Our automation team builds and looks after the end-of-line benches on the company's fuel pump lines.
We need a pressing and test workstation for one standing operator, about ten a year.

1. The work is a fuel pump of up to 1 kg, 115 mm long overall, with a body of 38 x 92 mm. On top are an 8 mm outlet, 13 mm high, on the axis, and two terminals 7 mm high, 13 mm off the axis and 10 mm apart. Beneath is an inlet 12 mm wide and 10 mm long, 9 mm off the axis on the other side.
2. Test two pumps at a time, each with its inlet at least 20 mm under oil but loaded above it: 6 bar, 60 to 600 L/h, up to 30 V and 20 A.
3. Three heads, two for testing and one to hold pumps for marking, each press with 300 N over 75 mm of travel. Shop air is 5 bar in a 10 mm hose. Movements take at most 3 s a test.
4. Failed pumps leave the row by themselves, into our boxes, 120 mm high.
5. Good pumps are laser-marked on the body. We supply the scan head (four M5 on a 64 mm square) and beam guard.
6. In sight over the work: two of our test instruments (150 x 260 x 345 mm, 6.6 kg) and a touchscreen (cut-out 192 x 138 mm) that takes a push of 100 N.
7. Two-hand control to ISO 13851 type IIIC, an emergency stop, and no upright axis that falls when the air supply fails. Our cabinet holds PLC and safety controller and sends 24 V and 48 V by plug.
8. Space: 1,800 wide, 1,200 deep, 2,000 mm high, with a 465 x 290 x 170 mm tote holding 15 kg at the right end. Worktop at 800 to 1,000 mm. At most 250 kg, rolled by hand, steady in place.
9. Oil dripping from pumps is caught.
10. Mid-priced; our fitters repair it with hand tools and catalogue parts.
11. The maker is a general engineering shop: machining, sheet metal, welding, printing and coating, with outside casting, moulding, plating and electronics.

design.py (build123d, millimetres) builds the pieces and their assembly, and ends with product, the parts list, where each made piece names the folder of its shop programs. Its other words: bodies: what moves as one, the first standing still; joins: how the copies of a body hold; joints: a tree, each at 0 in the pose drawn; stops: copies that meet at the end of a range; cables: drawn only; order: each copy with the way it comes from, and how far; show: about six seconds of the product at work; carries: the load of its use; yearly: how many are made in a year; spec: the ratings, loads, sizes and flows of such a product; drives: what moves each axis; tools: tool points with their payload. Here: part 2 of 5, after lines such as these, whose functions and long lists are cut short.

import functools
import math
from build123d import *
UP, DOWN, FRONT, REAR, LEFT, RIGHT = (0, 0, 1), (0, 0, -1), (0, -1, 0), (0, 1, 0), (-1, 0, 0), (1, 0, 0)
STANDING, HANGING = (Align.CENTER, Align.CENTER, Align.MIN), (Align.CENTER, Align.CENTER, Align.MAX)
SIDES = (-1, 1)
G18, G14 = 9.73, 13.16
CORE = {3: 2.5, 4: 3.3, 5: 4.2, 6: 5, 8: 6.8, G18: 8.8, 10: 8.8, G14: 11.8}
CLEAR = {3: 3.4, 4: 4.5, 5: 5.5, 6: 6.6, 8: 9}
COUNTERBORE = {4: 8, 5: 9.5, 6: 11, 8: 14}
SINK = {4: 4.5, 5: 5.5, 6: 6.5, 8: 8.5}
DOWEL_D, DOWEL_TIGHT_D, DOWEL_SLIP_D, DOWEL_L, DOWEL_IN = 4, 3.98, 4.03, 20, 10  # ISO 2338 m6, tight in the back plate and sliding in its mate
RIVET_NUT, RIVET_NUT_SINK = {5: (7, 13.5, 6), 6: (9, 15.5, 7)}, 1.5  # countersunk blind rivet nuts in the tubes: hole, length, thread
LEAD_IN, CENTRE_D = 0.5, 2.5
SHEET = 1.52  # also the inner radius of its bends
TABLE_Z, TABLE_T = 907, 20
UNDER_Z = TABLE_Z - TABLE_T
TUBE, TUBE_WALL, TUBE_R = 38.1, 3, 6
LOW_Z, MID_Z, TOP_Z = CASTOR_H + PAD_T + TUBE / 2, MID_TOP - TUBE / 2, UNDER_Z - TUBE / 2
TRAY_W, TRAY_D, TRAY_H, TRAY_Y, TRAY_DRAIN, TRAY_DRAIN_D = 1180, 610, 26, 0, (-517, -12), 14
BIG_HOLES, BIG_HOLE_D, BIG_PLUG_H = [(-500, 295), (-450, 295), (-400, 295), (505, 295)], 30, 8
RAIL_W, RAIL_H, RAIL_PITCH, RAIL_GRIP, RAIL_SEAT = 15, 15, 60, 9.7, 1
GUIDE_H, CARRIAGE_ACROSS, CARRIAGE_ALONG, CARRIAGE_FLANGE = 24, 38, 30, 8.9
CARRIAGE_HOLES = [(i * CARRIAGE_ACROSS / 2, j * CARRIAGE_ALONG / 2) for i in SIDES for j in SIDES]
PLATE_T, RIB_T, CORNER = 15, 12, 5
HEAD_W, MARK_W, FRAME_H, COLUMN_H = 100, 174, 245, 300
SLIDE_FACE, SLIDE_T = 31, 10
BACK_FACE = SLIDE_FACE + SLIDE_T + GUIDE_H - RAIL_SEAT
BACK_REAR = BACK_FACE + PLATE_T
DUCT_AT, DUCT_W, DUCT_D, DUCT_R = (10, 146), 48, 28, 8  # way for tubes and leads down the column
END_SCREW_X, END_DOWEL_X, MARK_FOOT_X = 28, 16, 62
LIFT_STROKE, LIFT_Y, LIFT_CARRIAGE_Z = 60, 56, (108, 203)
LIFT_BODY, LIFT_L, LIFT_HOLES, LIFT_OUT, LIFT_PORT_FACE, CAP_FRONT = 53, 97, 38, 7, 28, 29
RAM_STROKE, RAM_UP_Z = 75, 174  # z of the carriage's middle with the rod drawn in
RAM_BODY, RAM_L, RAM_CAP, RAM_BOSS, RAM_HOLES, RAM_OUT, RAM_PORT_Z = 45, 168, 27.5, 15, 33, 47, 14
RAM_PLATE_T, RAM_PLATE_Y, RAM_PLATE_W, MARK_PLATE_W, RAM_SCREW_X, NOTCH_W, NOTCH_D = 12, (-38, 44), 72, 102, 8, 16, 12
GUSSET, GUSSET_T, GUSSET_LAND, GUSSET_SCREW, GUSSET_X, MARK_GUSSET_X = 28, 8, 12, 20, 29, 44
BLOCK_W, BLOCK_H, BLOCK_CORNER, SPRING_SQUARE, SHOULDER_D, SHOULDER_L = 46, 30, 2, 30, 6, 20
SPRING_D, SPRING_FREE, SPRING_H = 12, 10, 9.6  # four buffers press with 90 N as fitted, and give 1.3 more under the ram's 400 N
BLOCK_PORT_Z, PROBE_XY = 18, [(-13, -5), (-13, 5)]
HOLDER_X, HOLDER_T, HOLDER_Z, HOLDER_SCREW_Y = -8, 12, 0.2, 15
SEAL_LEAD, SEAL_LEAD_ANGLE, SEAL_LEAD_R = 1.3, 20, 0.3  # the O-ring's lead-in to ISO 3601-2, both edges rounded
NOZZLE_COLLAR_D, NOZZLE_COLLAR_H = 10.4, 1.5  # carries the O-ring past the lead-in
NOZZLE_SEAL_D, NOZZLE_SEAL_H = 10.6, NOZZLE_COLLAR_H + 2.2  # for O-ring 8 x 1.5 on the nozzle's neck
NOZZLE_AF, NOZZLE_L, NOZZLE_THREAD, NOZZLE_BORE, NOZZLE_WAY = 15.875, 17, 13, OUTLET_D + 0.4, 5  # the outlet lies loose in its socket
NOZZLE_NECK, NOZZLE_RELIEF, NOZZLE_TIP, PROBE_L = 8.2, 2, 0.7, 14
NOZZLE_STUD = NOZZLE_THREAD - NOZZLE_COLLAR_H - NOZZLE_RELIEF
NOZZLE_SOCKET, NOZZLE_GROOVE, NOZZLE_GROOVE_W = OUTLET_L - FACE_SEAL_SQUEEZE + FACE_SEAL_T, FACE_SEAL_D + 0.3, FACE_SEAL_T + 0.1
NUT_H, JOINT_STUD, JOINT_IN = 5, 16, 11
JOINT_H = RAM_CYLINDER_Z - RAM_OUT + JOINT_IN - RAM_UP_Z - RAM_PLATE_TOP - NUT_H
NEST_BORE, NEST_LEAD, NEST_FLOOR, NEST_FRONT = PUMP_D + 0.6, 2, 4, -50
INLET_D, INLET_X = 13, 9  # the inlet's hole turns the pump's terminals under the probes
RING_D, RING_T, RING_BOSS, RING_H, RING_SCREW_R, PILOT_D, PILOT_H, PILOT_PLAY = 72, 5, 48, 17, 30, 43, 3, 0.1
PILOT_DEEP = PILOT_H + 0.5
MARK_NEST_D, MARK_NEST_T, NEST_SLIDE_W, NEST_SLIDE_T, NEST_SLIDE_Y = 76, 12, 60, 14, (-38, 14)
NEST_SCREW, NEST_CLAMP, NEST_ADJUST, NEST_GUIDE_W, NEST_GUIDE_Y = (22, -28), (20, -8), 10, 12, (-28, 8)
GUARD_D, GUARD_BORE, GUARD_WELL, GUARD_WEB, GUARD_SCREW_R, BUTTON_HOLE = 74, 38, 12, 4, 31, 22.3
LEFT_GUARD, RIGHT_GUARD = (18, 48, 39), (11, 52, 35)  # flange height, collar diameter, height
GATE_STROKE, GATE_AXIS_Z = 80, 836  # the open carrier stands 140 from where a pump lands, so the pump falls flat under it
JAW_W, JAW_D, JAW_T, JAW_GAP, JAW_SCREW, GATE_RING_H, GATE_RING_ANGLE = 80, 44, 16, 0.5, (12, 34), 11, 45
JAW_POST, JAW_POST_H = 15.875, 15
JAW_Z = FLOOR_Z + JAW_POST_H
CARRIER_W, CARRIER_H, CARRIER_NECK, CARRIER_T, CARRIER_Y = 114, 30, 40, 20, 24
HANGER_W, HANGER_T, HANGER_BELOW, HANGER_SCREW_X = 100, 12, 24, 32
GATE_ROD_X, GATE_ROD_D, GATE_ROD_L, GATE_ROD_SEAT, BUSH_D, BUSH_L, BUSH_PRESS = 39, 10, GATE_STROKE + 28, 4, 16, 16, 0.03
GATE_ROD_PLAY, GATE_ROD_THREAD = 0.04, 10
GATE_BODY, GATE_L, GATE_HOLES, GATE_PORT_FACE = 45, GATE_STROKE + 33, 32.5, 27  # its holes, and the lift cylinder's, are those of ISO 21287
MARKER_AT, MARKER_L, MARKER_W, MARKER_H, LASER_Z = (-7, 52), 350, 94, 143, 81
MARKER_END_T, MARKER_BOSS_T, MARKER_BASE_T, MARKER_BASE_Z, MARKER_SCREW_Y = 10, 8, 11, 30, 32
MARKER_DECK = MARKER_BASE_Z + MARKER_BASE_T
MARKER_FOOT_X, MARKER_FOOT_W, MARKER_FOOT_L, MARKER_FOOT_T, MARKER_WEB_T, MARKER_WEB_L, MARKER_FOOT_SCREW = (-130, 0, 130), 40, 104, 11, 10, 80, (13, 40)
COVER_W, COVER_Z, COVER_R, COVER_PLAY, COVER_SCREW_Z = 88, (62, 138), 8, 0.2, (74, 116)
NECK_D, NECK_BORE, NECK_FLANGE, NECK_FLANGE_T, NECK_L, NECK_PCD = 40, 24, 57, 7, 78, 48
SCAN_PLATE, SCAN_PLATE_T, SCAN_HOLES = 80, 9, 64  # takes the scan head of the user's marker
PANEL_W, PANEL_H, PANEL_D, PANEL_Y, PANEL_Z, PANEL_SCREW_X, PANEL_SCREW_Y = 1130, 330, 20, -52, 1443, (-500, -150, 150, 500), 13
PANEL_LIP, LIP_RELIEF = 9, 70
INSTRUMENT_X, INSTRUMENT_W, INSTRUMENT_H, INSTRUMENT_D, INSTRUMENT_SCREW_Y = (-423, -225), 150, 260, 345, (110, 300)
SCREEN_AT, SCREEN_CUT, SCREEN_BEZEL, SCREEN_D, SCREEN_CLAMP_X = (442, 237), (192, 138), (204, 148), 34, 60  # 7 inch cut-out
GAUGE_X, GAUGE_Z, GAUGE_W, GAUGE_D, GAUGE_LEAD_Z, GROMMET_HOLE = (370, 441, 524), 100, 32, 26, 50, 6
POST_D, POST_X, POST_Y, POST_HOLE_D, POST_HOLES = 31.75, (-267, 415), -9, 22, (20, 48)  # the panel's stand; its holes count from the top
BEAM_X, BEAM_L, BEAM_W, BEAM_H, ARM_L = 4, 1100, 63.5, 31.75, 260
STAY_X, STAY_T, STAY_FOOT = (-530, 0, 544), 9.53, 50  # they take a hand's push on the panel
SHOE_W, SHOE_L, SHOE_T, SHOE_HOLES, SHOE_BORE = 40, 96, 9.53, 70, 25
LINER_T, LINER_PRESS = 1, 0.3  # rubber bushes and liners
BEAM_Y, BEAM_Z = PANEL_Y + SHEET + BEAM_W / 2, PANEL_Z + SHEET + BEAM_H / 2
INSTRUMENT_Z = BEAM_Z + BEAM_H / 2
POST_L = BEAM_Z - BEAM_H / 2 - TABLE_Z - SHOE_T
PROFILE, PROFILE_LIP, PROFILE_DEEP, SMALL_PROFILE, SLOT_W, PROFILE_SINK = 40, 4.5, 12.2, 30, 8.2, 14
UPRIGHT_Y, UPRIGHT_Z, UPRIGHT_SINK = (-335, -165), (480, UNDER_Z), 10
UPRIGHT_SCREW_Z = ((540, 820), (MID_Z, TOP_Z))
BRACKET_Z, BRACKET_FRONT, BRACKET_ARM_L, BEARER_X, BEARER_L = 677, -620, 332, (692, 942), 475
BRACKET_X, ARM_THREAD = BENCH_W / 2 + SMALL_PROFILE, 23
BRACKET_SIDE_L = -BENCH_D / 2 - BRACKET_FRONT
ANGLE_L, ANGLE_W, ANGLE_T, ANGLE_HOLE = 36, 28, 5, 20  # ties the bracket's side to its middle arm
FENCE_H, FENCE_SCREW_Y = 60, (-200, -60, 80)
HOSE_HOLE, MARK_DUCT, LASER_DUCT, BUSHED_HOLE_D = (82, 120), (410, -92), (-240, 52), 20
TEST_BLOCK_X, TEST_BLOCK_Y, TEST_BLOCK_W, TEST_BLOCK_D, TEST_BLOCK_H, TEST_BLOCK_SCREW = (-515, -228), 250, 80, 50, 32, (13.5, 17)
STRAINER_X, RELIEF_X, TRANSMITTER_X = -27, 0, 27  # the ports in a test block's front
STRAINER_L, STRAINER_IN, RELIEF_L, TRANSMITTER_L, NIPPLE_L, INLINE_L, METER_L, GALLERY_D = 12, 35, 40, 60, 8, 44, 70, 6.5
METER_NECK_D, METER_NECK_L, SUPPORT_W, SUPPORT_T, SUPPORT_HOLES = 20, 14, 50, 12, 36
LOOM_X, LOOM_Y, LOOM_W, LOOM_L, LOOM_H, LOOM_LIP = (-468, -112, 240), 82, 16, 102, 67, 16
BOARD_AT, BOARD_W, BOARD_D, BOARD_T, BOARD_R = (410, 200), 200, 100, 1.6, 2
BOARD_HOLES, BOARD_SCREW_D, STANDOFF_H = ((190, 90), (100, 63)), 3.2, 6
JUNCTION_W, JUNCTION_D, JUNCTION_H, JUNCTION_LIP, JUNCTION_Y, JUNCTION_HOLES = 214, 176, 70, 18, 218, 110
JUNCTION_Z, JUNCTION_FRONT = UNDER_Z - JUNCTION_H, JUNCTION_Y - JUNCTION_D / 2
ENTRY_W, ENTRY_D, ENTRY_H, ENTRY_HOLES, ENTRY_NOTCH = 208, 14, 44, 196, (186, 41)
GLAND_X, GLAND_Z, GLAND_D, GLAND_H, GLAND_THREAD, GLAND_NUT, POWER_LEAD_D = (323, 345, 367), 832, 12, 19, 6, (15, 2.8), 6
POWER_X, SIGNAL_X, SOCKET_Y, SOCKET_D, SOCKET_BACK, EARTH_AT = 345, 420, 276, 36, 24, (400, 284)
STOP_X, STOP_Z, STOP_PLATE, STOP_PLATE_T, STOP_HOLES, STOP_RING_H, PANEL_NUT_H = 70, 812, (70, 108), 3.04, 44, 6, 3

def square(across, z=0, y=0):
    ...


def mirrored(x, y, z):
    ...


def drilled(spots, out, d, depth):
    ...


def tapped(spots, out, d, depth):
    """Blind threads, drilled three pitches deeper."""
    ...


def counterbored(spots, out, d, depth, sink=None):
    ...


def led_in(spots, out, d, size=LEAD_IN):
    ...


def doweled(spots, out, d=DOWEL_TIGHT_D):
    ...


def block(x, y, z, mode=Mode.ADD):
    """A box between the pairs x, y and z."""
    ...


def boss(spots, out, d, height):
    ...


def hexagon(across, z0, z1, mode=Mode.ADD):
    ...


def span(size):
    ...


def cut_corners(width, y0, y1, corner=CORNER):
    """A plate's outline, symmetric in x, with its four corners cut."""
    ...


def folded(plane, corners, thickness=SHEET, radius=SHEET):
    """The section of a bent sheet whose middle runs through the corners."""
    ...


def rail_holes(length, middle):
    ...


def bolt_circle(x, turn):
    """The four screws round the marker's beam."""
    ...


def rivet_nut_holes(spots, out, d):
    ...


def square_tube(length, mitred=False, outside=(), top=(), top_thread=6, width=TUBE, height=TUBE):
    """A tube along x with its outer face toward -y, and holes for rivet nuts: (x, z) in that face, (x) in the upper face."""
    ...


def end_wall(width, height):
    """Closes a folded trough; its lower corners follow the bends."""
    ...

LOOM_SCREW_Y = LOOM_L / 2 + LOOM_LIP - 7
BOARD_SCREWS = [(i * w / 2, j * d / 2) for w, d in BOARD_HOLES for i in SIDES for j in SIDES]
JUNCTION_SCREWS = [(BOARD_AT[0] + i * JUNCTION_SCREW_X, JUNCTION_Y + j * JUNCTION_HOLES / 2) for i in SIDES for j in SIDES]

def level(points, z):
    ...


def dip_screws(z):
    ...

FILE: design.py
def ram_plate(width, gusset_x):
    with BuildPart() as plate:
        with BuildSketch():
            add(cut_corners(width, *RAM_PLATE_Y))
            with Locations((0, RAM_PLATE_Y[0])):
                RectangleRounded(NOTCH_W, 2 * NOTCH_D, 5, mode=Mode.SUBTRACT)
        extrude(amount=RAM_PLATE_T)
        drilled([(0, 0, 0)], DOWN, 10, RAM_PLATE_T)  # M10 x 1.25 for the floating joint
        drilled(square(SPRING_SQUARE), DOWN, SHOULDER_D + 0.3, RAM_PLATE_T)
        drilled(square(SPRING_SQUARE, RAM_PLATE_T), UP, COUNTERBORE[6], RAM_PLATE_T + SPRING_H - SHOULDER_L)
        counterbored(mirrored(RAM_SCREW_X, SLIDE_FACE + SLIDE_T / 2, RAM_PLATE_T), UP, 5, RAM_PLATE_T)
        counterbored(mirrored(gusset_x, SLIDE_FACE - GUSSET_SCREW, RAM_PLATE_T), UP, 4, RAM_PLATE_T, RAM_PLATE_T - SLIDE_T + SINK[4])
    return plate.part


def make_ram_plate():
    return ram_plate(RAM_PLATE_W, GUSSET_X)


def make_wide_ram_plate():
    return ram_plate(MARK_PLATE_W, MARK_GUSSET_X)


def make_gusset():
    with BuildPart() as gusset:
        with BuildSketch(Plane.YZ):
            Polygon((0, 0), (-GUSSET, 0), (-GUSSET, -GUSSET_LAND), (-GUSSET_LAND, -GUSSET), (0, -GUSSET), align=None)
        extrude(amount=GUSSET_T / 2, both=True)
        tapped([(0, -GUSSET_SCREW, 0)], UP, 4, 8)
        tapped([(0, 0, -GUSSET_SCREW)], REAR, 4, 8)
    return gusset.part


def sprung_block():
    extrude(cut_corners(BLOCK_W, *span(BLOCK_W), BLOCK_CORNER), amount=BLOCK_H)
    tapped(square(SPRING_SQUARE, BLOCK_H), UP, 5, 11.5)


def make_sealing_block():
    """Leads the pump's flow from the nozzle to the side port."""
    with BuildPart() as sealing:
        sprung_block()
        block((-BLOCK_W, HOLDER_X), span(2 * BLOCK_W), (0, HOLDER_Z + HOLDER_T), Mode.SUBTRACT)
        tapped([(HOLDER_X, s * HOLDER_SCREW_Y, HOLDER_Z + HOLDER_T / 2) for s in SIDES], LEFT, 4, 11)
        tapped([(0, 0, 0)], DOWN, G18, NOZZLE_THREAD + 1.5)
        drilled([(0, 0, 0)], DOWN, NOZZLE_SEAL_D, NOZZLE_SEAL_H)
        Cone(NOZZLE_SEAL_D / 2 + SEAL_LEAD * math.tan(math.radians(SEAL_LEAD_ANGLE)), NOZZLE_SEAL_D / 2, SEAL_LEAD, align=STANDING, mode=Mode.SUBTRACT)
        fillet(sealing.faces().filter_by(GeomType.CONE).edges().filter_by(GeomType.CIRCLE), SEAL_LEAD_R)
        drilled([(0, 0, 0)], DOWN, GALLERY_D, BLOCK_PORT_Z + GALLERY_D / 2 + 1)
        tapped([(BLOCK_W / 2, 0, BLOCK_PORT_Z)], RIGHT, G18, 8)
        drilled([(BLOCK_W / 2, 0, BLOCK_PORT_Z)], RIGHT, GALLERY_D - 1, BLOCK_W / 2)
        drilled(level(PROBE_XY, BLOCK_H), UP, CLEAR[6], BLOCK_H)  # the probes' tails pass clear of the metal
    return sealing.part


def make_probe_holder():
    """Insulates the two probes from each other and from the block."""
    with BuildPart() as holder:
        extrude(cut_corners(BLOCK_W, *span(BLOCK_W), BLOCK_CORNER), amount=HOLDER_T)
        split(bisect_by=Plane.YZ.offset(HOLDER_X), keep=Keep.BOTTOM)
        drilled(level(PROBE_XY, 0), DOWN, 4, HOLDER_T)
        counterbored([(-BLOCK_W / 2, s * HOLDER_SCREW_Y, HOLDER_T / 2) for s in SIDES], LEFT, 4, BLOCK_W / 2)
    return holder.part


def make_clamp_block():
    """Bears on the end of the pump's outlet."""
    with BuildPart() as clamp:
        sprung_block()
    return clamp.part


def make_nozzle():
    """Seals on the end of the pump's outlet and grips nothing, so the pump stays in its nest when the ram rises."""
    with BuildPart() as nozzle:
        hexagon(NOZZLE_AF, 0, NOZZLE_L)
        boss([(0, 0, NOZZLE_L)], UP, NOZZLE_COLLAR_D, NOZZLE_COLLAR_H)
        boss([(0, 0, NOZZLE_L + NOZZLE_COLLAR_H)], UP, NOZZLE_NECK, NOZZLE_RELIEF)
        boss([(0, 0, NOZZLE_L + NOZZLE_THREAD)], DOWN, G18, NOZZLE_STUD)
        chamfer(nozzle.edges().group_by(Axis.Z)[-1], NOZZLE_TIP)
        drilled([(0, 0, 0)], DOWN, NOZZLE_WAY, NOZZLE_L + NOZZLE_THREAD)
        drilled([(0, 0, 0)], DOWN, NOZZLE_BORE, NOZZLE_SOCKET)
        drilled([(0, 0, NOZZLE_SOCKET)], UP, NOZZLE_GROOVE, NOZZLE_GROOVE_W)  # holds the face seal
        led_in([(0, 0, 0)], DOWN, NOZZLE_BORE, 1)
    return nozzle.part


# ---------------------------------------------------------------- nests
def nest_seat(top):
    """Register for the ring, the pump's bore, and the floor that it stands on."""
    drilled([(0, 0, top)], UP, PILOT_D, PILOT_DEEP)
    led_in([(0, 0, top)], UP, PILOT_D)
    drilled([(0, 0, top)], UP, NEST_BORE, top - NEST_FLOOR)
    drilled([(INLET_X, 0, top)], UP, INLET_D, top)
    drilled(mirrored(RING_SCREW_R, 0, top), UP, 4, top)


def make_dip_plate():
    with BuildPart() as plate:
        extrude(cut_corners(HEAD_W, NEST_FRONT, BACK_REAR, 4), amount=PLATE_T)
        nest_seat(PLATE_T)
        led_in([(0, 0, PLATE_T - PILOT_DEEP)], UP, NEST_BORE, NEST_LEAD)  # guides the pump where no ring does
        counterbored(dip_screws(0), DOWN, 5, PLATE_T)
        doweled(mirrored(END_DOWEL_X, BACK_FACE + PLATE_T / 2, PLATE_T), UP, DOWEL_SLIP_D)
    return plate.part


def ring_top(height):
    """A ring's section from the foot of its flange, over its boss, to the lead-in for the pump."""
    bore, rim, flange = NEST_BORE / 2, RING_BOSS / 2, RING_D / 2
    return [(flange, 0), (flange, RING_T - 1), (flange - 1, RING_T), (rim, RING_T), (rim, height - 1), (rim - 1, height), (bore + NEST_LEAD, height), (bore, height - NEST_LEAD)]


def make_nest_ring():
    with BuildPart() as ring:
        with BuildSketch(Plane.XZ):
            pilot = (PILOT_D - PILOT_PLAY) / 2
            Polygon((NEST_BORE / 2, -PILOT_H), (pilot - LEAD_IN, -PILOT_H), (pilot, LEAD_IN - PILOT_H), (pilot, 0), *ring_top(RING_H), align=None)
        revolve(axis=Axis.Z)
        drilled(mirrored(RING_SCREW_R, 0, 0), DOWN, CLEAR[4], RING_T)
    return ring.part


def make_mark_nest():
    with BuildPart() as plate:
        extrude(cut_corners(HEAD_W, *span(MARK_NEST_D), 8), amount=MARK_NEST_T)
        nest_seat(MARK_NEST_T)
        counterbored(mirrored(*NEST_SCREW, MARK_NEST_T), UP, 5, MARK_NEST_T)
    return plate.part


def make_nest_slide():
    """Sets the pump's distance from the marker."""
    with BuildPart() as slide:
        extrude(cut_corners(NEST_SLIDE_W, *NEST_SLIDE_Y, 3), amount=NEST_SLIDE_T)
        drilled(mirrored(*NEST_SCREW, 0) + mirrored(*NEST_CLAMP, 0), DOWN, 5, NEST_SLIDE_T)
        drilled([(INLET_X, 0, 0)], DOWN, INLET_D, NEST_SLIDE_T)
    return slide.part


def make_nest_guide():
    with BuildPart() as guide:
        extrude(cut_corners(NEST_GUIDE_W, *NEST_SLIDE_Y, 1), amount=NEST_GUIDE_W)
        counterbored([(0, y, NEST_GUIDE_W) for y in NEST_GUIDE_Y], UP, 4, NEST_GUIDE_W)
    return guide.part


def button_guard(flange, collar, height):
    web = height - GUARD_WELL
    with BuildPart() as guard:
        with BuildSketch(Plane.XZ):
            room, hole, bore = GUARD_BORE / 2, BUTTON_HOLE / 2, GUARD_BORE / 2
            Polygon((room, 0), (GUARD_D / 2, 0), (GUARD_D / 2, flange - 1), (GUARD_D / 2 - 1, flange), (collar / 2, flange), (collar / 2, height - 1), (collar / 2 - 1, height), (bore + 2, height),
                    (bore, height - 2), (bore, web), (hole, web), (hole, web - GUARD_WEB), (room, web - GUARD_WEB), align=None)
        revolve(axis=Axis.Z)
        drilled(mirrored(GUARD_SCREW_R, 0, 0), DOWN, 5, flange)
        drilled([(0, collar / 2, web + 2.5)], REAR, 4.2, (collar - GUARD_BORE) / 2 + 0.5)  # drains the well
    return guard.part


def make_left_button_guard():
    return button_guard(*LEFT_GUARD)


def make_right_button_guard():
    return button_guard(*RIGHT_GUARD)


# ---------------------------------------------------------------- gates
GATE_RING_SCREW = (RING_SCREW_R * math.cos(math.radians(GATE_RING_ANGLE)), RING_SCREW_R * math.sin(math.radians(GATE_RING_ANGLE)))


def gate_jaw(top, ledge):
    with BuildSketch() as outline:
        with Locations((0, JAW_GAP)):
            Rectangle(JAW_W, JAW_D - JAW_GAP, align=(Align.CENTER, Align.MIN))
        chamfer(outline.vertices().group_by(Axis.Y)[-1], CORNER)
    extrude(outline.sketch, amount=top)
    drilled([(0, 0, top)], UP, NEST_BORE, top - ledge)
    counterbored(mirrored(*JAW_SCREW, top), UP, 5, top)


def make_fixed_jaw():
    with BuildPart() as jaw:
        gate_jaw(JAW_T, 0)
        drilled(mirrored(*GATE_RING_SCREW, 0), DOWN, 4, JAW_T)
    return jaw.part


def make_sliding_jaw():
    with BuildPart() as jaw:
        gate_jaw(JAW_T - JAW_GAP, NEST_FLOOR)  # it runs clear under the ring
    return jaw.part


def make_gate_ring():
    with BuildPart() as ring:
        with BuildSketch(Plane.XZ):
            Polygon((NEST_BORE / 2, 0), *ring_top(GATE_RING_H), align=None)
        revolve(axis=Axis.Z)
        drilled(mirrored(*GATE_RING_SCREW, 0), DOWN, CLEAR[4], RING_T)
    return ring.part


def make_jaw_post():
    with BuildPart() as post:
        Box(JAW_POST, JAW_POST, JAW_POST_H, align=STANDING)
        drilled([(0, 0, 0)], DOWN, CLEAR[5], JAW_POST_H)
    return post.part


def make_gate_carrier():
    """Its origin lies on the cylinder's axis, in its front face."""
    top = JAW_Z - GATE_AXIS_Z
    with BuildPart() as carrier:
        with BuildSketch(Plane.XZ) as outline:
            RectangleRounded(CARRIER_W, CARRIER_H, 3)
            Rectangle(CARRIER_NECK, top, align=(Align.CENTER, Align.MIN))
            fillet([v for v in outline.vertices() if abs(v.X) < CARRIER_NECK and 0 < v.Y < CARRIER_H], 8)
        extrude(amount=-CARRIER_T)
        drilled(mirrored(GATE_ROD_X, 0, 0), FRONT, BUSH_D, BUSH_L)  # H7
        led_in(mirrored(GATE_ROD_X, 0, 0), FRONT, BUSH_D)
        drilled(mirrored(GATE_ROD_X, 0, 0), FRONT, GATE_ROD_D + 2, CARRIER_T)
        counterbored([(0, 0, 0)], FRONT, 8, CARRIER_T)
        tapped(mirrored(JAW_SCREW[0], JAW_SCREW[1] - CARRIER_Y, top), UP, 5, 12)
    return carrier.part


def make_gate_hanger():
    top = UNDER_Z - GATE_AXIS_Z
    with BuildPart() as hanger:
        with BuildSketch(Plane.XZ) as outline:
            with Locations((0, -HANGER_BELOW)):
                Rectangle(HANGER_W, top + HANGER_BELOW, align=(Align.CENTER, Align.MIN))
            chamfer(outline.vertices().group_by(Axis.Y)[0], 3)
        extrude(amount=-HANGER_T)
        drilled([(0, 0, 0)], FRONT, 18, HANGER_T)
        counterbored([(x, 0, z) for x, z, _ in square(GATE_HOLES)], FRONT, 6, HANGER_T)
        drilled(mirrored(GATE_ROD_X, 0, 0), FRONT, GATE_ROD_D, GATE_ROD_SEAT)  # H7
        led_in(mirrored(GATE_ROD_X, 0, 0), FRONT, GATE_ROD_D)
        drilled(mirrored(GATE_ROD_X, 0, 0), FRONT, CLEAR[5], HANGER_T)
        tapped(mirrored(HANGER_SCREW_X, HANGER_T / 2, top), UP, 5, 13)
    return hanger.part


def make_gate_rod():
    with BuildPart() as rod:
        Cylinder((GATE_ROD_D - GATE_ROD_PLAY) / 2, GATE_ROD_L, align=STANDING)
        chamfer(rod.edges().filter_by(GeomType.CIRCLE), LEAD_IN)
        tapped([(0, 0, 0)], DOWN, 5, GATE_ROD_THREAD)
        led_in([(0, 0, GATE_ROD_L)], UP, 0, CENTRE_D / 2)
    return rod.part


# ---------------------------------------------------------------- marker
MARKER_END_X = (MARKER_L + MARKER_END_T) / 2


def make_marker_foot():
    with BuildPart() as foot:
        extrude(cut_corners(MARKER_FOOT_W, *span(MARKER_FOOT_L), 1), amount=MARKER_FOOT_T)
        Box(MARKER_WEB_T, MARKER_WEB_L, MARKER_BASE_Z, align=STANDING)
        counterbored([(s * MARKER_FOOT_SCREW[0], s * MARKER_FOOT_SCREW[1], MARKER_FOOT_T) for s in SIDES], UP, 5, MARKER_FOOT_T)
        tapped([(0, s * MARKER_SCREW_Y, MARKER_BASE_Z) for s in SIDES], UP, 5, 12)
    return foot.part


def make_marker_base():
    with BuildPart() as base:
        Box(MARKER_L + 2 * MARKER_END_T, MARKER_W, MARKER_BASE_T, align=STANDING)
        counterbored([(x, s * MARKER_SCREW_Y, MARKER_BASE_T) for x in MARKER_FOOT_X for s in SIDES], UP, 5, MARKER_BASE_T)
        drilled([(i * MARKER_END_X, j * MARKER_SCREW_Y, 0) for i in SIDES for j in SIDES], DOWN, CLEAR[5], MARKER_BASE_T)
    return base.part


def marker_end(hand):
    """The origin lies on the beam, in the inner face; the cover sits on the raised pad."""
    low, high, inner = MARKER_DECK - LASER_Z, MARKER_H - LASER_Z, COVER_W - 2 * SHEET
    with BuildPart() as end:
        with BuildSketch(Plane.YZ) as outline:
            with Locations((0, low)):
                Rectangle(MARKER_W, high - low, align=(Align.CENTER, Align.MIN))
            fillet(outline.vertices().group_by(Axis.Y)[-1], COVER_R)
        extrude(amount=hand * MARKER_END_T)
        with BuildSketch(Plane.YZ) as pad:
            with Locations((COVER_PLAY, low)):
                Rectangle(inner - 2 * COVER_PLAY, COVER_Z[1] - SHEET - MARKER_DECK - COVER_PLAY, align=(Align.CENTER, Align.MIN))
            fillet(pad.vertices().group_by(Axis.Y)[-1], COVER_R)
        extrude(amount=-hand * MARKER_BOSS_T)
        tapped([(hand * MARKER_END_T / 2, s * MARKER_SCREW_Y, low) for s in SIDES], DOWN, 5, 11)
        tapped([(-hand * MARKER_BOSS_T / 2, inner / 2, z - LASER_Z) for z in COVER_SCREW_Z], REAR, 3, 8)
        if hand > 0:
            drilled([(MARKER_END_T, 0, 0)], RIGHT, NECK_BORE, MARKER_END_T + MARKER_BOSS_T)
            drilled(bolt_circle(MARKER_END_T, 45), RIGHT, CLEAR[4], MARKER_END_T + MARKER_BOSS_T)
        else:
            with BuildSketch(Plane.YZ):
                RectangleRounded(44, 58, 8)
            extrude(amount=MARKER_END_T, both=True, mode=Mode.SUBTRACT)
    return end.part


def make_marker_rear_end():
    return marker_end(-1)


def make_marker_front_end():
    return marker_end(1)


def make_marker_cover():
    side, top = (COVER_W - SHEET) / 2, COVER_Z[1] - COVER_Z[0] - SHEET / 2
    with BuildPart() as cover:
        extrude(folded(Plane.YZ, [(-side, 0), (-side, top), (side, top), (side, 0)], radius=COVER_R), amount=MARKER_L / 2 - 0.3, both=True)
        drilled([(s * (MARKER_L - MARKER_BOSS_T) / 2, COVER_W / 2, z - COVER_Z[0]) for s in SIDES for z in COVER_SCREW_Z], REAR, CLEAR[3] + 0.4, SHEET)
    return cover.part


def make_marker_neck():
    with BuildPart() as neck:
        boss([(0, 0, 0)], RIGHT, NECK_D, NECK_L)
        boss([(0, 0, 0), (NECK_L - NECK_FLANGE_T, 0, 0)], RIGHT, NECK_FLANGE, NECK_FLANGE_T)
        drilled([(0, 0, 0)], LEFT, NECK_BORE, NECK_L)
        drilled(bolt_circle(0, 45), LEFT, 4, NECK_FLANGE_T)
        drilled(bolt_circle(NECK_L, 0), RIGHT, 4, NECK_FLANGE_T)
    return neck.part


def make_scan_plate():
    with BuildPart() as plate:
        with BuildSketch(Plane.YZ):
            RectangleRounded(SCAN_PLATE, SCAN_PLATE, 3)
            Circle(NECK_BORE / 2, mode=Mode.SUBTRACT)
        extrude(amount=SCAN_PLATE_T)
        counterbored(bolt_circle(SCAN_PLATE_T, 0), RIGHT, 4, SCAN_PLATE_T)
        drilled([(0, y, z) for y, z, _ in square(SCAN_HOLES)], LEFT, CLEAR[5], SCAN_PLATE_T)
    return plate.part


# ---------------------------------------------------------------- panel
def make_panel():
    w, top, face, back, bend = (PANEL_W - SHEET) / 2, PANEL_H - SHEET / 2, SHEET / 2, PANEL_D - SHEET / 2, 2 * SHEET
    half = [(PANEL_W / 2 - PANEL_LIP, back), (w, back), (w, face)]
    with BuildPart() as panel:  # the upper lip leaves room for the punch and the middle stay, and the stand's beam takes the place of the lower one
        extrude(folded(Plane.YZ, [(PANEL_D, face), (face, face), (face, top), (back, top), (back, PANEL_H - PANEL_LIP)]), amount=PANEL_W / 2 - bend, both=True)
        for gap in [(-STAY_T, STAY_T), *[(s * (PANEL_W / 2 - LIP_RELIEF), s * PANEL_W) for s in SIDES]]:
            block(gap, (PANEL_D - bend, 2 * PANEL_D), (PANEL_H / 2, 2 * PANEL_H), Mode.SUBTRACT)
        extrude(folded(Plane.XY.offset(PANEL_H / 2), half + [(-x, y) for x, y in half[::-1]]), amount=PANEL_H / 2 - bend, both=True)
        with BuildSketch(Plane.XZ):
            with Locations(*[(x, INSTRUMENT_Z - PANEL_Z + INSTRUMENT_H / 2) for x in INSTRUMENT_X]):
                RectangleRounded(INSTRUMENT_W + 1.5, INSTRUMENT_H + 1.5, 1)
            with Locations(SCREEN_AT):
                RectangleRounded(*SCREEN_CUT, 1)
            with Locations(*[(x, GAUGE_Z) for x in GAUGE_X]):
                Circle(6.25)
            with Locations(*[(x, GAUGE_LEAD_Z) for x in GAUGE_X]):
                Circle(GROMMET_HOLE / 2)
        extrude(amount=-SHEET, mode=Mode.SUBTRACT)
        drilled([(x, PANEL_SCREW_Y, 0) for x in PANEL_SCREW_X], DOWN, CLEAR[6], SHEET)
        drilled([(x, PANEL_D / 2, PANEL_H) for x in STAY_X], UP, CLEAR[5], SHEET)
    return panel.part


def make_panel_beam():
    with BuildPart() as beam:
        add(square_tube(BEAM_L, width=BEAM_W, height=BEAM_H))
        rivet_nut_holes([(x - BEAM_X, PANEL_Y + PANEL_SCREW_Y - BEAM_Y, -BEAM_H / 2) for x in PANEL_SCREW_X], DOWN, 5)
    return beam.part


def make_panel_stay():
    """Stands on the beam; y counts from the panel's face."""
    top, bend = PANEL_Z + PANEL_H - SHEET - INSTRUMENT_Z, 2.5
    with BuildPart() as stay:
        with BuildSketch(Plane.YZ):
            Polygon((SHEET, 0), (STAY_FOOT, 0), (PANEL_D, top), (SHEET + bend, top), (SHEET, top - bend), align=None)
        extrude(amount=STAY_T / 2, both=True)
        tapped([(0, PANEL_D / 2, top)], UP, 4, 9)
    return stay.part


def make_instrument_arm():
    start = BEAM_Y + BEAM_W / 2 - PANEL_Y
    with BuildPart() as arm:
        with BuildSketch(Plane.XZ):
            RectangleRounded(BEAM_H, BEAM_H, TUBE_R)
            RectangleRounded(BEAM_H - 2 * TUBE_WALL, BEAM_H - 2 * TUBE_WALL, TUBE_R - TUBE_WALL, mode=Mode.SUBTRACT)
        extrude(amount=-ARM_L)
        drilled([(0, y - start, BEAM_H / 2) for y in INSTRUMENT_SCREW_Y], UP, CLEAR[6], TUBE_WALL)
        drilled([(0, y - start, -BEAM_H / 2) for y in INSTRUMENT_SCREW_Y], DOWN, 12.5, TUBE_WALL)  # screw and washer go in here, and clamp the upper wall alone
    return arm.part


def make_panel_post():
    with BuildPart() as post:
        with BuildSketch():
            Circle(POST_D / 2)
            Circle(POST_D / 2 - TUBE_WALL, mode=Mode.SUBTRACT)
        extrude(amount=POST_L)
        drilled([(0, POST_D / 2, POST_L - down) for down in POST_HOLES], REAR, POST_HOLE_D, POST_D / 2)  # the leads leave here
    return post.part


def make_post_shoe():
    with BuildPart() as shoe:
        with BuildSketch():
            RectangleRounded(SHOE_W, SHOE_L, 5)
            Circle(SHOE_BORE / 2, mode=Mode.SUBTRACT)
        extrude(amount=SHOE_T)
        drilled([(0, s * SHOE_HOLES / 2, 0) for s in SIDES], DOWN, 11, SHOE_T)  # play for the weldment
    return shoe.part


# ---------------------------------------------------------------- tote bracket
def slot_profile(size, lip, deep, pocket):
    """Section of a square profile with four slots 8 and a core for M8."""
    face = size / 2
    with BuildSketch(Plane.YZ) as section:
        RectangleRounded(size, size, size / 10)
        Circle(CORE[8] / 2, mode=Mode.SUBTRACT)
        floor = face - deep
        half = [(face, SLOT_W / 2), (face - lip, SLOT_W / 2), (face - lip, pocket), (pocket + 1.6, pocket), (floor, floor - 1.6)]
        with PolarLocations(0, 4):
            Polygon(*half, *[(u, -v) for u, v in half[::-1]], align=None, mode=Mode.SUBTRACT)
        if size == PROFILE:
            with GridLocations(size - 9.6, size - 9.6, 2, 2):
                Circle(2.1, mode=Mode.SUBTRACT)
    return section.sketch


def large_profile(length):
    extrude(slot_profile(PROFILE, PROFILE_LIP, PROFILE_DEEP, 10), amount=length)


def bracket_upright(screws):
    """Lies along x, which points up in the bracket; its -y face meets the frame."""
    with BuildPart() as upright:
        extrude(slot_profile(SMALL_PROFILE, 2.2, 8.5, 8.2), amount=UPRIGHT_Z[1] - UPRIGHT_Z[0])
        counterbored([(z - UPRIGHT_Z[0], SMALL_PROFILE / 2, 0) for z in screws], REAR, 6, SMALL_PROFILE, UPRIGHT_SINK)
        counterbored([(BRACKET_Z - UPRIGHT_Z[0], -SMALL_PROFILE / 2, 0)], FRONT, 8, SMALL_PROFILE, UPRIGHT_SINK)
    return upright.part


def make_front_upright():
    return bracket_upright(UPRIGHT_SCREW_Z[0])


def make_rear_upright():
    return bracket_upright(UPRIGHT_SCREW_Z[1])


def make_bracket_arm():
    with BuildPart() as arm:
        large_profile(BRACKET_ARM_L)
        drilled([(0, 0, 0)], LEFT, 8, ARM_THREAD)
        counterbored([(x - BRACKET_X, 0, -PROFILE / 2) for x in BEARER_X], DOWN, 6, PROFILE, PROFILE_SINK)
    return arm.part


def make_bracket_side():
    with BuildPart() as side:
        large_profile(BRACKET_SIDE_L)
        counterbored([(PROFILE / 2, PROFILE / 2, 0)], REAR, 8, PROFILE, PROFILE_SINK)
    return side.part


def make_tote_bearer():
    with BuildPart() as bearer:
        large_profile(BEARER_L)
    return bearer.part


def make_tote_fence():
    with BuildPart() as fence:
        with BuildSketch():
            RectangleRounded(BEARER_L, FENCE_H, 4, align=(Align.CENTER, Align.MIN))
        extrude(amount=SHEET)
        drilled([(y, PROFILE / 2, 0) for y in FENCE_SCREW_Y], DOWN, CLEAR[6], SHEET)
    return fence.part


# ---------------------------------------------------------------- under the table
def make_test_block():
    """Gallery from the strainer past the relief valve and the transmitter to the isolating valve."""
    x, y = TEST_BLOCK_W / 2, TEST_BLOCK_D / 2
    with BuildPart() as manifold:
        Box(TEST_BLOCK_W, TEST_BLOCK_D, TEST_BLOCK_H)
        tapped([(x, 0, 0)], RIGHT, G14, 11)
        drilled([(x, 0, 0)], RIGHT, GALLERY_D, x - STRAINER_X)
        tapped([(port, -y, 0) for port in (STRAINER_X, RELIEF_X, TRANSMITTER_X)], FRONT, G14, 11)
        drilled([(STRAINER_X, -y, 0)], FRONT, CORE[G14], STRAINER_IN + 2)
        drilled([(RELIEF_X, -y, 0), (TRANSMITTER_X, -y, 0)], FRONT, GALLERY_D - 1, y)
        drilled(mirrored(*TEST_BLOCK_SCREW, TEST_BLOCK_H / 2), UP, CLEAR[5], TEST_BLOCK_H)
    return manifold.part


def make_meter_support():
    """Carries a test line by the flow meter's neck."""
    with BuildPart() as support:
        with BuildSketch(Plane.YZ):
            RectangleRounded(SUPPORT_W, TEST_BLOCK_H, 1)
            Circle(METER_NECK_D / 2 + 0.3, mode=Mode.SUBTRACT)
        extrude(amount=SUPPORT_T / 2, both=True)
        drilled([(0, y, TEST_BLOCK_H / 2) for y in span(SUPPORT_HOLES)], UP, CLEAR[5], TEST_BLOCK_H)
    return support.part


def make_cable_hanger():
    """The tubes and leads under the table pass through it and are tied to it."""
    side, lip = (LOOM_L - SHEET) / 2, LOOM_L / 2 + LOOM_LIP
    half = [(lip, LOOM_H - SHEET / 2), (side, LOOM_H - SHEET / 2), (side, SHEET / 2)]
    with BuildPart() as hanger:
        extrude(folded(Plane.YZ, half + [(-y, z) for y, z in half[::-1]]), amount=LOOM_W / 2, both=True)
        drilled([(0, s * LOOM_SCREW_Y, LOOM_H) for s in SIDES], UP, CLEAR[6], SHEET)
    return hanger.part


def make_interface_board():
    with BuildPart() as board:
        with BuildSketch():
            RectangleRounded(BOARD_W, BOARD_D, BOARD_R)
            with Locations(*BOARD_SCREWS):
                Circle(BOARD_SCREW_D / 2, mode=Mode.SUBTRACT)
        extrude(amount=BOARD_T)
    return board.part


def make_junction_cover():
    """Floor, sides and lips of the box round the board; the two ends are welded on."""
    side, lip = (JUNCTION_W - SHEET) / 2, JUNCTION_W / 2 + JUNCTION_LIP
    half = [(lip, JUNCTION_H - SHEET / 2), (side, JUNCTION_H - SHEET / 2), (side, SHEET / 2)]
    with BuildPart() as cover:
        extrude(folded(Plane.XZ, half + [(-x, z) for x, z in half[::-1]]), amount=JUNCTION_D / 2 - SHEET, both=True)
        drilled([(x - BOARD_AT[0], y - JUNCTION_Y, JUNCTION_H) for x, y in JUNCTION_SCREWS], UP, CLEAR[6], SHEET)
        drilled([(x - BOARD_AT[0], SOCKET_Y - JUNCTION_Y, 0) for x in (POWER_X, SIGNAL_X)], DOWN, SOCKET_D + 0.5, SHEET)
    return cover.part


def make_junction_front_end():
    """Its notch closes on the cable entry; the 48 V cables leave through glands below it."""
    with BuildPart() as end:
        end_wall(JUNCTION_W, JUNCTION_H)
        block(span(ENTRY_NOTCH[0]), (JUNCTION_H - ENTRY_NOTCH[1], JUNCTION_H), (0, SHEET), Mode.SUBTRACT)
        drilled([(x - BOARD_AT[0], GLAND_Z - JUNCTION_Z, 0) for x in GLAND_X], DOWN, GLAND_D + 0.3, SHEET)
    return end.part

def make_junction_rear_end():
    with BuildPart() as end:
        end_wall(JUNCTION_W, JUNCTION_H)
    return end.part


def make_stop_plate():
    """Holds the emergency stop on the front rail, at the middle of the operator's place."""
    with BuildPart() as plate:
        with BuildSketch():
            with Locations((0, UNDER_Z - 3 - STOP_Z - STOP_PLATE[1] / 2)):
                RectangleRounded(*STOP_PLATE, 6)
            Circle(BUTTON_HOLE / 2, mode=Mode.SUBTRACT)
        extrude(amount=STOP_PLATE_T)
        drilled(mirrored(STOP_HOLES / 2, TOP_Z - STOP_Z, 0), DOWN, CLEAR[6], STOP_PLATE_T)
    return plate.part


# ---------------------------------------------------------------- standard parts
CAP_HEAD = {3: (5.5, 2.5), 4: (7, 3), 5: (8.5, 4), 6: (10, 5), 8: (13, 6)}  # ISO 4762: head diameter, key
BUTTON_HEAD = {3: (5.7, 1.65, 2), 4: (7.6, 2.2, 2.5), 5: (9.5, 2.75, 3), 6: (10.5, 3.3, 4)}  # ISO 7380: head diameter, height, key


@functools.cache
def make_cap_screw(d, length):
    head, key = CAP_HEAD[d]
    with BuildPart() as screw:
        Cylinder(head / 2, d, align=STANDING)
        Cylinder(d / 2, length, align=HANGING)
        hexagon(key, 0.45 * d, d, Mode.SUBTRACT)
    return screw.part


@functools.cache
def make_button_screw(d, length):
    head, height, key = BUTTON_HEAD[d]
    with BuildPart() as screw:
        with BuildSketch(Plane.XZ):
            Polygon((0, -length), (d / 2, -length), (d / 2, 0), (head / 2, 0), (head / 2, 0.15 * height), (0.4 * head, 0.6 * height), (0.25 * head, height), (0, height), align=None)
        revolve(axis=Axis.Z)
        hexagon(key, 0.4 * height, height, Mode.SUBTRACT)
    return screw.part


def make_shoulder_screw():
    with BuildPart() as screw:
        Cylinder(SHOULDER_D / 2, SHOULDER_L, align=STANDING)
        boss([(0, 0, SHOULDER_L)], UP, 10, 4.5)
        hexagon(3, SHOULDER_L + 2.1, SHOULDER_L + 4.5, Mode.SUBTRACT)
        Cylinder(1.93, 2.4, align=HANGING)
        boss([(0, 0, -2.4)], DOWN, 5, 7.1)
    return screw.part


def make_nut(d, across, height):
    with BuildPart() as nut:
        hexagon(across, 0, height)
        drilled([(0, 0, 0)], DOWN, d, height)
    return nut.part


def make_sleeve(outer, bore, length):
    with BuildPart() as sleeve:
        Cylinder(outer / 2, length, align=STANDING)
        drilled([(0, 0, 0)], DOWN, bore, length)
    return sleeve.part


def make_dowel():
    with BuildPart() as dowel:
        Cylinder(DOWEL_D / 2, DOWEL_L, align=STANDING)
        chamfer(dowel.edges().filter_by(GeomType.CIRCLE), 0.4)
    return dowel.part


def make_o_ring(bore, cord):
    with BuildPart() as ring:
        Torus((bore + cord) / 2, cord / 2)
    return ring.part


@functools.cache
def make_rivet_nut(d):
    hole, length, thread = RIVET_NUT[d]
    with BuildPart() as nut:  # as sold, before its neck folds behind the wall
        Cylinder(hole / 2, length, align=HANGING)
        Cone(hole / 2, hole / 2 + RIVET_NUT_SINK, RIVET_NUT_SINK, align=HANGING)
        drilled([(0, 0, 0)], UP, d, length)
        drilled([(0, 0, 0)], UP, 1.15 * d, length - thread)
    return nut.part


def make_angle_bracket():
    with BuildPart() as angle:
        with BuildSketch():
            Polygon((0, 0), (0, -ANGLE_L), (ANGLE_T, -ANGLE_L), (ANGLE_L, -ANGLE_T), (ANGLE_L, 0), align=None)
        extrude(amount=ANGLE_W / 2, both=True)
        block((ANGLE_T, ANGLE_L), (-ANGLE_L, -ANGLE_T), span(ANGLE_W - 6), Mode.SUBTRACT)
        drilled([(ANGLE_HOLE, 0, 0)], REAR, CLEAR[6], ANGLE_T)
        drilled([(0, -ANGLE_HOLE, 0)], LEFT, CLEAR[6], ANGLE_T)
    return angle.part


TERMINAL_T, TERMINAL_L, TERMINAL_Z = 0.8, 17.8, 2


def make_ring_terminal():
    with BuildPart() as terminal:
        Cylinder(4.75, TERMINAL_T, align=STANDING)
        block((0, 8), span(3.4), (0, TERMINAL_T))
        boss([(TERMINAL_L, 0, TERMINAL_Z)], LEFT, 4.9, 10.5)
        drilled([(TERMINAL_L, 0, TERMINAL_Z)], RIGHT, 4, 6)
        drilled([(0, 0, 0)], DOWN, 5.3, TERMINAL_T)
    return terminal.part


def make_slot_nut():
    with BuildPart() as nut:
        with BuildSketch(Plane.YZ.offset(-8)):
            half = [(4.35, -6.4), (6.75, -4), (6.75, 0), (3.9, 0), (3.9, 1.2)]
            Polygon(*half, *[(-y, z) for y, z in half[::-1]], align=None)
        extrude(amount=22)
        with Locations((11.6, 0, -5.95)):
            Sphere(1.75)  # sprung ball
        drilled([(0, 0, 1.2)], UP, 6, 8)
    return nut.part


def make_standoff():
    with BuildPart() as standoff:
        hexagon(5.5, 0, STANDOFF_H)
        Cylinder(1.5, 6, align=HANGING)
        drilled([(0, 0, STANDOFF_H)], UP, 3, 4.5)
    return standoff.part


def rail_section(play):
    w, n, h = RAIL_W / 2 + play, 5.5 + play, RAIL_H
    half = [(w, -play), (w, 0.45 * h), (n, 0.58 * h), (n, 0.68 * h), (w, 0.8 * h), (w, 0.95 * h + play), (w - 0.05 * h, h + play)]
    with BuildSketch(Plane.YZ) as section:
        Polygon(*half, *[(-y, z) for y, z in half[::-1]], align=None)
    return section.sketch


def make_rail(length):
    with BuildPart() as rail:
        extrude(rail_section(0), amount=length / 2, both=True)
        with Locations(*[(x, 0, RAIL_H) for x in rail_holes(length, 0)]):
            CounterBoreHole(CLEAR[4] / 2, 3.75, RAIL_H - RAIL_GRIP)
    return rail.part


def make_carriage():
    with BuildPart() as carriage:
        block(span(39.4), span(32), (4.3, GUIDE_H))
        block(span(39.4), span(47), (GUIDE_H - CARRIAGE_FLANGE, GUIDE_H))
        block(span(61.4), span(31), (4.3, GUIDE_H - 1))  # end caps with wipers
        extrude(rail_section(0.15), amount=40, both=True, mode=Mode.SUBTRACT)
        drilled([(along, across, GUIDE_H) for across, along in CARRIAGE_HOLES], UP, 5, CARRIAGE_FLANGE)
    return carriage.part


# ---------------------------------------------------------------- cylinders: the front face lies on z = 0, the rod points to -z
PISTON_H, PORT_DEEP, PORT_END = 16, 6.5, 8
SWITCH_W, SWITCH_L = 4, 22
RAM_GROOVE_X, RAM_PISTON_H = 22, RAM_L - 2 * RAM_CAP - RAM_STROKE
RAM_SWITCH_Z = (RAM_CAP + RAM_PISTON_H / 2, RAM_L - RAM_CAP - RAM_PISTON_H / 2)
RAM_PORTS_Z = (RAM_PORT_Z, RAM_L - RAM_PORT_Z)


def make_ram_cylinder_caps():
    """Both caps on their tie rods."""
    with BuildPart() as caps:
        with BuildSketch(Plane.XY, Plane.XY.offset(RAM_L - RAM_CAP)):
            RectangleRounded(RAM_BODY, RAM_BODY, 5)
        extrude(amount=RAM_CAP)
        boss(square(RAM_HOLES, RAM_CAP), UP, 5, RAM_L - 2 * RAM_CAP)
        boss([(0, 0, 0)], DOWN, 28, RAM_BOSS)
        boss([(0, 0, RAM_L)], UP, 28, RAM_BOSS)
        boss([(-RAM_BODY / 2, 0, z) for z in RAM_PORTS_Z], LEFT, 12, 2)  # cushion screws
        drilled([(-RAM_BODY / 2 - 2, 0, z) for z in RAM_PORTS_Z], LEFT, 6.5, 3)
        drilled([(0, 0, -RAM_BOSS)], DOWN, 12.1, RAM_CAP + RAM_BOSS)
        drilled([(0, 0, RAM_L + RAM_BOSS)], UP, 12, RAM_BOSS + RAM_CAP)
        drilled(square(RAM_HOLES), DOWN, 6, 15)
        drilled(square(RAM_HOLES, RAM_L), UP, 7, 4)
        drilled([(RAM_BODY / 2, 0, z) for z in RAM_PORTS_Z], RIGHT, G18, PORT_DEEP)
        drilled([(RAM_BODY / 2, 0, z) for z in RAM_PORTS_Z], RIGHT, 4.5, 14)
        drilled([(10.5, 0, RAM_CAP)], UP, 3.5, RAM_CAP - RAM_PORT_Z)  # air ways to the bore
        drilled([(10.5, 0, RAM_L - RAM_CAP)], DOWN, 3.5, RAM_CAP - RAM_PORT_Z)
    return caps.part


def make_ram_cylinder_barrel():
    with BuildPart() as barrel:
        with BuildSketch(Plane.XY.offset(RAM_CAP)):
            Circle(18.5)
            with Locations((RAM_GROOVE_X / 2, 0)):
                Rectangle(RAM_GROOVE_X, 8)
            with Locations((RAM_GROOVE_X, 0)):
                Rectangle(2 * SWITCH_W, SWITCH_W, mode=Mode.SUBTRACT)
            Circle(16, mode=Mode.SUBTRACT)
        extrude(amount=RAM_L - 2 * RAM_CAP)
    return barrel.part


ADJUSTER_OUT, ADJUSTER_NUT_H = 39, 35


def make_stroke_adjuster():
    """A stop screw through the rear cap, on which the piston lands as it draws in. Backed out as here, it leaves the whole stroke."""
    with BuildPart() as adjuster:
        boss([(0, 0, ADJUSTER_OUT)], DOWN, 12, ADJUSTER_OUT + RAM_BOSS + RAM_CAP)
        hexagon(6, ADJUSTER_OUT - 6, ADJUSTER_OUT, Mode.SUBTRACT)
    return adjuster.part


def make_adjuster_nut():
    with BuildPart() as nut:
        Cylinder(13, 5, align=STANDING)  # sealing collar
        Cylinder(12, 24, align=STANDING)
        hexagon(21, 24, ADJUSTER_NUT_H)
        drilled([(0, 0, 0)], DOWN, 12, ADJUSTER_NUT_H)
    return nut.part


def piston(bore, z, height):
    """With grooves for its two seals and the magnet between them."""
    boss([(0, 0, z)], UP, bore - 3, height)
    boss([(0, 0, z + k * (height - 3) / 3) for k in range(4)], UP, bore - 0.1, 3)


def make_ram_cylinder_rod():
    """Drawn in."""
    top = RAM_L - RAM_CAP
    with BuildPart() as rod:
        piston(32, top - RAM_PISTON_H, RAM_PISTON_H)
        boss([(0, 0, top)], DOWN, 12, top + RAM_OUT - 22)
        boss([(0, 0, top)], DOWN, 10, top + RAM_OUT)
    return rod.part


def compact_body(size, bore, stroke, length, holes, port_face, flute):
    """Ports toward +y, a switch groove at each side."""
    wall = (length - stroke - PISTON_H) / 2
    with BuildPart() as body:
        with BuildSketch() as section:
            Rectangle(size, size)
            fillet(section.vertices(), (size - holes) / 2 - 1)
            with Locations((0, port_face / 2)):
                Rectangle(16, port_face)
            with Locations(*[(s * size / 2, y) for s in SIDES for y in (-10, 10)], *[(x, -size / 2) for x in (-10, 10)], *[(x, size / 2) for x in (-11, 11)]):
                Circle(flute, mode=Mode.SUBTRACT)
            with Locations(*[(s * size / 2, 0) for s in SIDES]):
                Rectangle(2 * SWITCH_W, SWITCH_W, mode=Mode.SUBTRACT)
        extrude(amount=length)
        drilled([(0, 0, wall)], DOWN, bore, stroke + PISTON_H)
        drilled([(0, 0, 0)], DOWN, 16.1, wall)
        drilled([(0, 0, length)], UP, bore - 2, 1.5)  # end plug under its circlip
        drilled(square(holes), DOWN, 6, 13)
        drilled(square(holes, length), UP, 7, 5)
        ports = [(0, port_face, z) for z in (PORT_END, length - PORT_END)]
        drilled(ports, REAR, G18, PORT_DEEP)
        drilled(ports, REAR, 5.5, port_face - bore / 2 + 3)
    return body.part


def compact_rod(bore, stroke, length, out):
    """Drawn in; its end is tapped M8."""
    top = (length + stroke + PISTON_H) / 2
    with BuildPart() as rod:
        piston(bore, top - PISTON_H, PISTON_H)
        boss([(0, 0, top)], DOWN, 16, top + out)
        drilled([(0, 0, -out)], DOWN, 8, 16)
    return rod.part


def make_lift_cylinder():
    return compact_body(LIFT_BODY, 40, LIFT_STROKE, LIFT_L, LIFT_HOLES, LIFT_PORT_FACE, 2)


def make_lift_rod():
    return compact_rod(40, LIFT_STROKE, LIFT_L, LIFT_OUT)


def make_gate_cylinder():
    return compact_body(GATE_BODY, 32, GATE_STROKE, GATE_L, GATE_HOLES, GATE_PORT_FACE, 2.8)


def make_gate_piston_rod():
    return compact_rod(32, GATE_STROKE, GATE_L, HANGER_T + 1)


def make_floating_joint():
    with BuildPart() as joint:
        Cylinder(5, JOINT_STUD, align=HANGING)
        hexagon(12, 0, 8)
        with BuildSketch(Plane.XZ):
            Polygon((0, 8), (9, 8), (13, 13), (13, 30), (10, 34), (0, 34), align=None)
        revolve(axis=Axis.Z)
        hexagon(17, 34, JOINT_H)
        drilled([(0, 0, JOINT_H)], UP, 10, JOINT_IN + 2)
    return joint.part


def make_reed_switch():
    with BuildPart() as switch:
        Box(SWITCH_L, SWITCH_W, SWITCH_W, align=HANGING)
    return switch.part


ELBOW_H, ELBOW_REACH, FITTING_H = 13, 20, 19


def make_elbow(tube, knob):
    """G1/8 push-in elbow, the tube entering from +x; with a knob it is a one-way throttle."""
    with BuildPart() as elbow:
        Cylinder(G18 / 2, 6, align=HANGING)
        hexagon(13, 0, 4)
        Cylinder(6.4, ELBOW_H + 7, align=STANDING)
        boss([(0, 0, ELBOW_H)], RIGHT, tube + 4, ELBOW_REACH)
        if knob:
            Cylinder(3.5, ELBOW_H + 12, align=STANDING)
        drilled([(ELBOW_REACH, 0, ELBOW_H)], RIGHT, tube, 12)
        drilled([(ELBOW_REACH, 0, ELBOW_H)], RIGHT, tube - 2, ELBOW_REACH)
        drilled([(0, 0, -6)], DOWN, 6.2, ELBOW_H + 10)
    return elbow.part


def make_fitting(tube):
    with BuildPart() as fitting:
        Cylinder(G18 / 2, 6, align=HANGING)
        hexagon(13, 0, 5)
        Cylinder(tube / 2 + 2.2, FITTING_H, align=STANDING)
        drilled([(0, 0, FITTING_H)], UP, tube, 15)
        drilled([(0, 0, FITTING_H)], UP, tube - 2, FITTING_H + 6)
    return fitting.part


def make_probe():
    with BuildPart() as probe:
        Cylinder(1.5, BLOCK_H + 4, align=STANDING)
        Cylinder(2, HOLDER_T, align=STANDING)
        hexagon(5, -3, 0)
        Cylinder(1, PROBE_L - 3, align=HANGING)
        boss([(0, 0, 3 - PROBE_L)], DOWN, 4, 3)
    return probe.part


def make_grommet():
    with BuildPart() as grommet:
        boss([(0, 0, -1.2), (0, 0, SHEET)], UP, GROMMET_HOLE + 3, 1.2)
        Cylinder(GROMMET_HOLE / 2, SHEET, align=STANDING)
        drilled([(0, 0, -1.2)], DOWN, 4, 2.4 + SHEET)
    return grommet.part


def make_tray_plug():
    with BuildPart() as plug:
        boss([(0, 0, -2), (0, 0, SHEET)], UP, TRAY_DRAIN_D + 4, 2)
        Cylinder((TRAY_DRAIN_D + LINER_PRESS) / 2, SHEET, align=STANDING)
        drilled([(0, 0, -2)], DOWN, TRAY_DRAIN_D - 4, 2 + SHEET)
    return plug.part


def make_post_grommet():
    """It follows the tube's wall; its origin lies on the post's axis."""
    with BuildPart() as grommet:
        boss([(0, 0, 0)], REAR, POST_HOLE_D + 3 * LINER_T, POST_D)
        Cylinder(POST_D / 2, POST_D, mode=Mode.SUBTRACT)
        boss([(0, 0, 0)], REAR, POST_HOLE_D + LINER_PRESS, POST_D)
        Cylinder(POST_D / 2 + LINER_T, POST_D, mode=Mode.INTERSECT)
        Cylinder(POST_D / 2 - TUBE_WALL, POST_D, mode=Mode.SUBTRACT)
        drilled([(0, POST_D, 0)], REAR, POST_HOLE_D - 2 * LINER_T, POST_D)
    return grommet.part


def make_shoe_bush():
    with BuildPart() as bush:
        Cylinder((SHOE_BORE + LINER_PRESS) / 2, SHOE_T, align=STANDING)
        drilled([(0, 0, 0)], DOWN, SHOE_BORE - 2 * LINER_T, SHOE_T)
    return bush.part


def make_table_bush():
    with BuildPart() as bush:
        Cylinder((BUSHED_HOLE_D + LINER_PRESS) / 2, TABLE_T, align=HANGING)
        Cylinder(BUSHED_HOLE_D / 2 + 1.5, LINER_T, align=STANDING)
        drilled([(0, 0, LINER_T)], UP, BUSHED_HOLE_D - 3, TABLE_T + LINER_T)
    return bush.part


def make_table_plug():
    with BuildPart() as plug:  # shuts the hole over the junction box
        Cylinder((BIG_HOLE_D + LINER_PRESS) / 2, BIG_PLUG_H, align=STANDING)
        drilled([(0, 0, 0)], DOWN, BIG_HOLE_D - 6, BIG_PLUG_H - 2)
    return plug.part


def make_duct_liner():
    with BuildPart() as liner:  # where the ram cylinder's tubes and leads flex
        with BuildSketch():
            RectangleRounded(DUCT_W + LINER_PRESS, DUCT_D + LINER_PRESS, DUCT_R + LINER_PRESS / 2)
        extrude(amount=-PLATE_T)
        with BuildSketch():
            RectangleRounded(DUCT_W + 3, DUCT_D + 3, DUCT_R + 1.5)
        extrude(amount=LINER_T)
        with BuildSketch():
            RectangleRounded(DUCT_W - 2 * LINER_T, DUCT_D - 2 * LINER_T, DUCT_R - LINER_T)
        extrude(amount=PLATE_T, both=True, mode=Mode.SUBTRACT)
    return liner.part


def make_drain_plug():
    with BuildPart() as plug:
        Cylinder(8, 10, align=STANDING)
        Cylinder(4, 10, align=HANGING)
        hexagon(6, 4, 10, Mode.SUBTRACT)  # a long key takes it out through the hole in the chute
    return plug.part


DIFFUSER_L, DIFFUSER_THREAD = 40, 7


def make_diffuser():
    """Is the return fitting's nut as well; the mesh over its windows is left off."""
    with BuildPart() as diffuser:
        hexagon(14, 0, DIFFUSER_THREAD)
        Cylinder(6.8, DIFFUSER_L, align=STANDING)
        drilled([(0, 0, 0)], DOWN, G18, DIFFUSER_L - 2)
        block(span(20), span(6), (DIFFUSER_THREAD + 3, DIFFUSER_L - 4), Mode.SUBTRACT)
    return diffuser.part
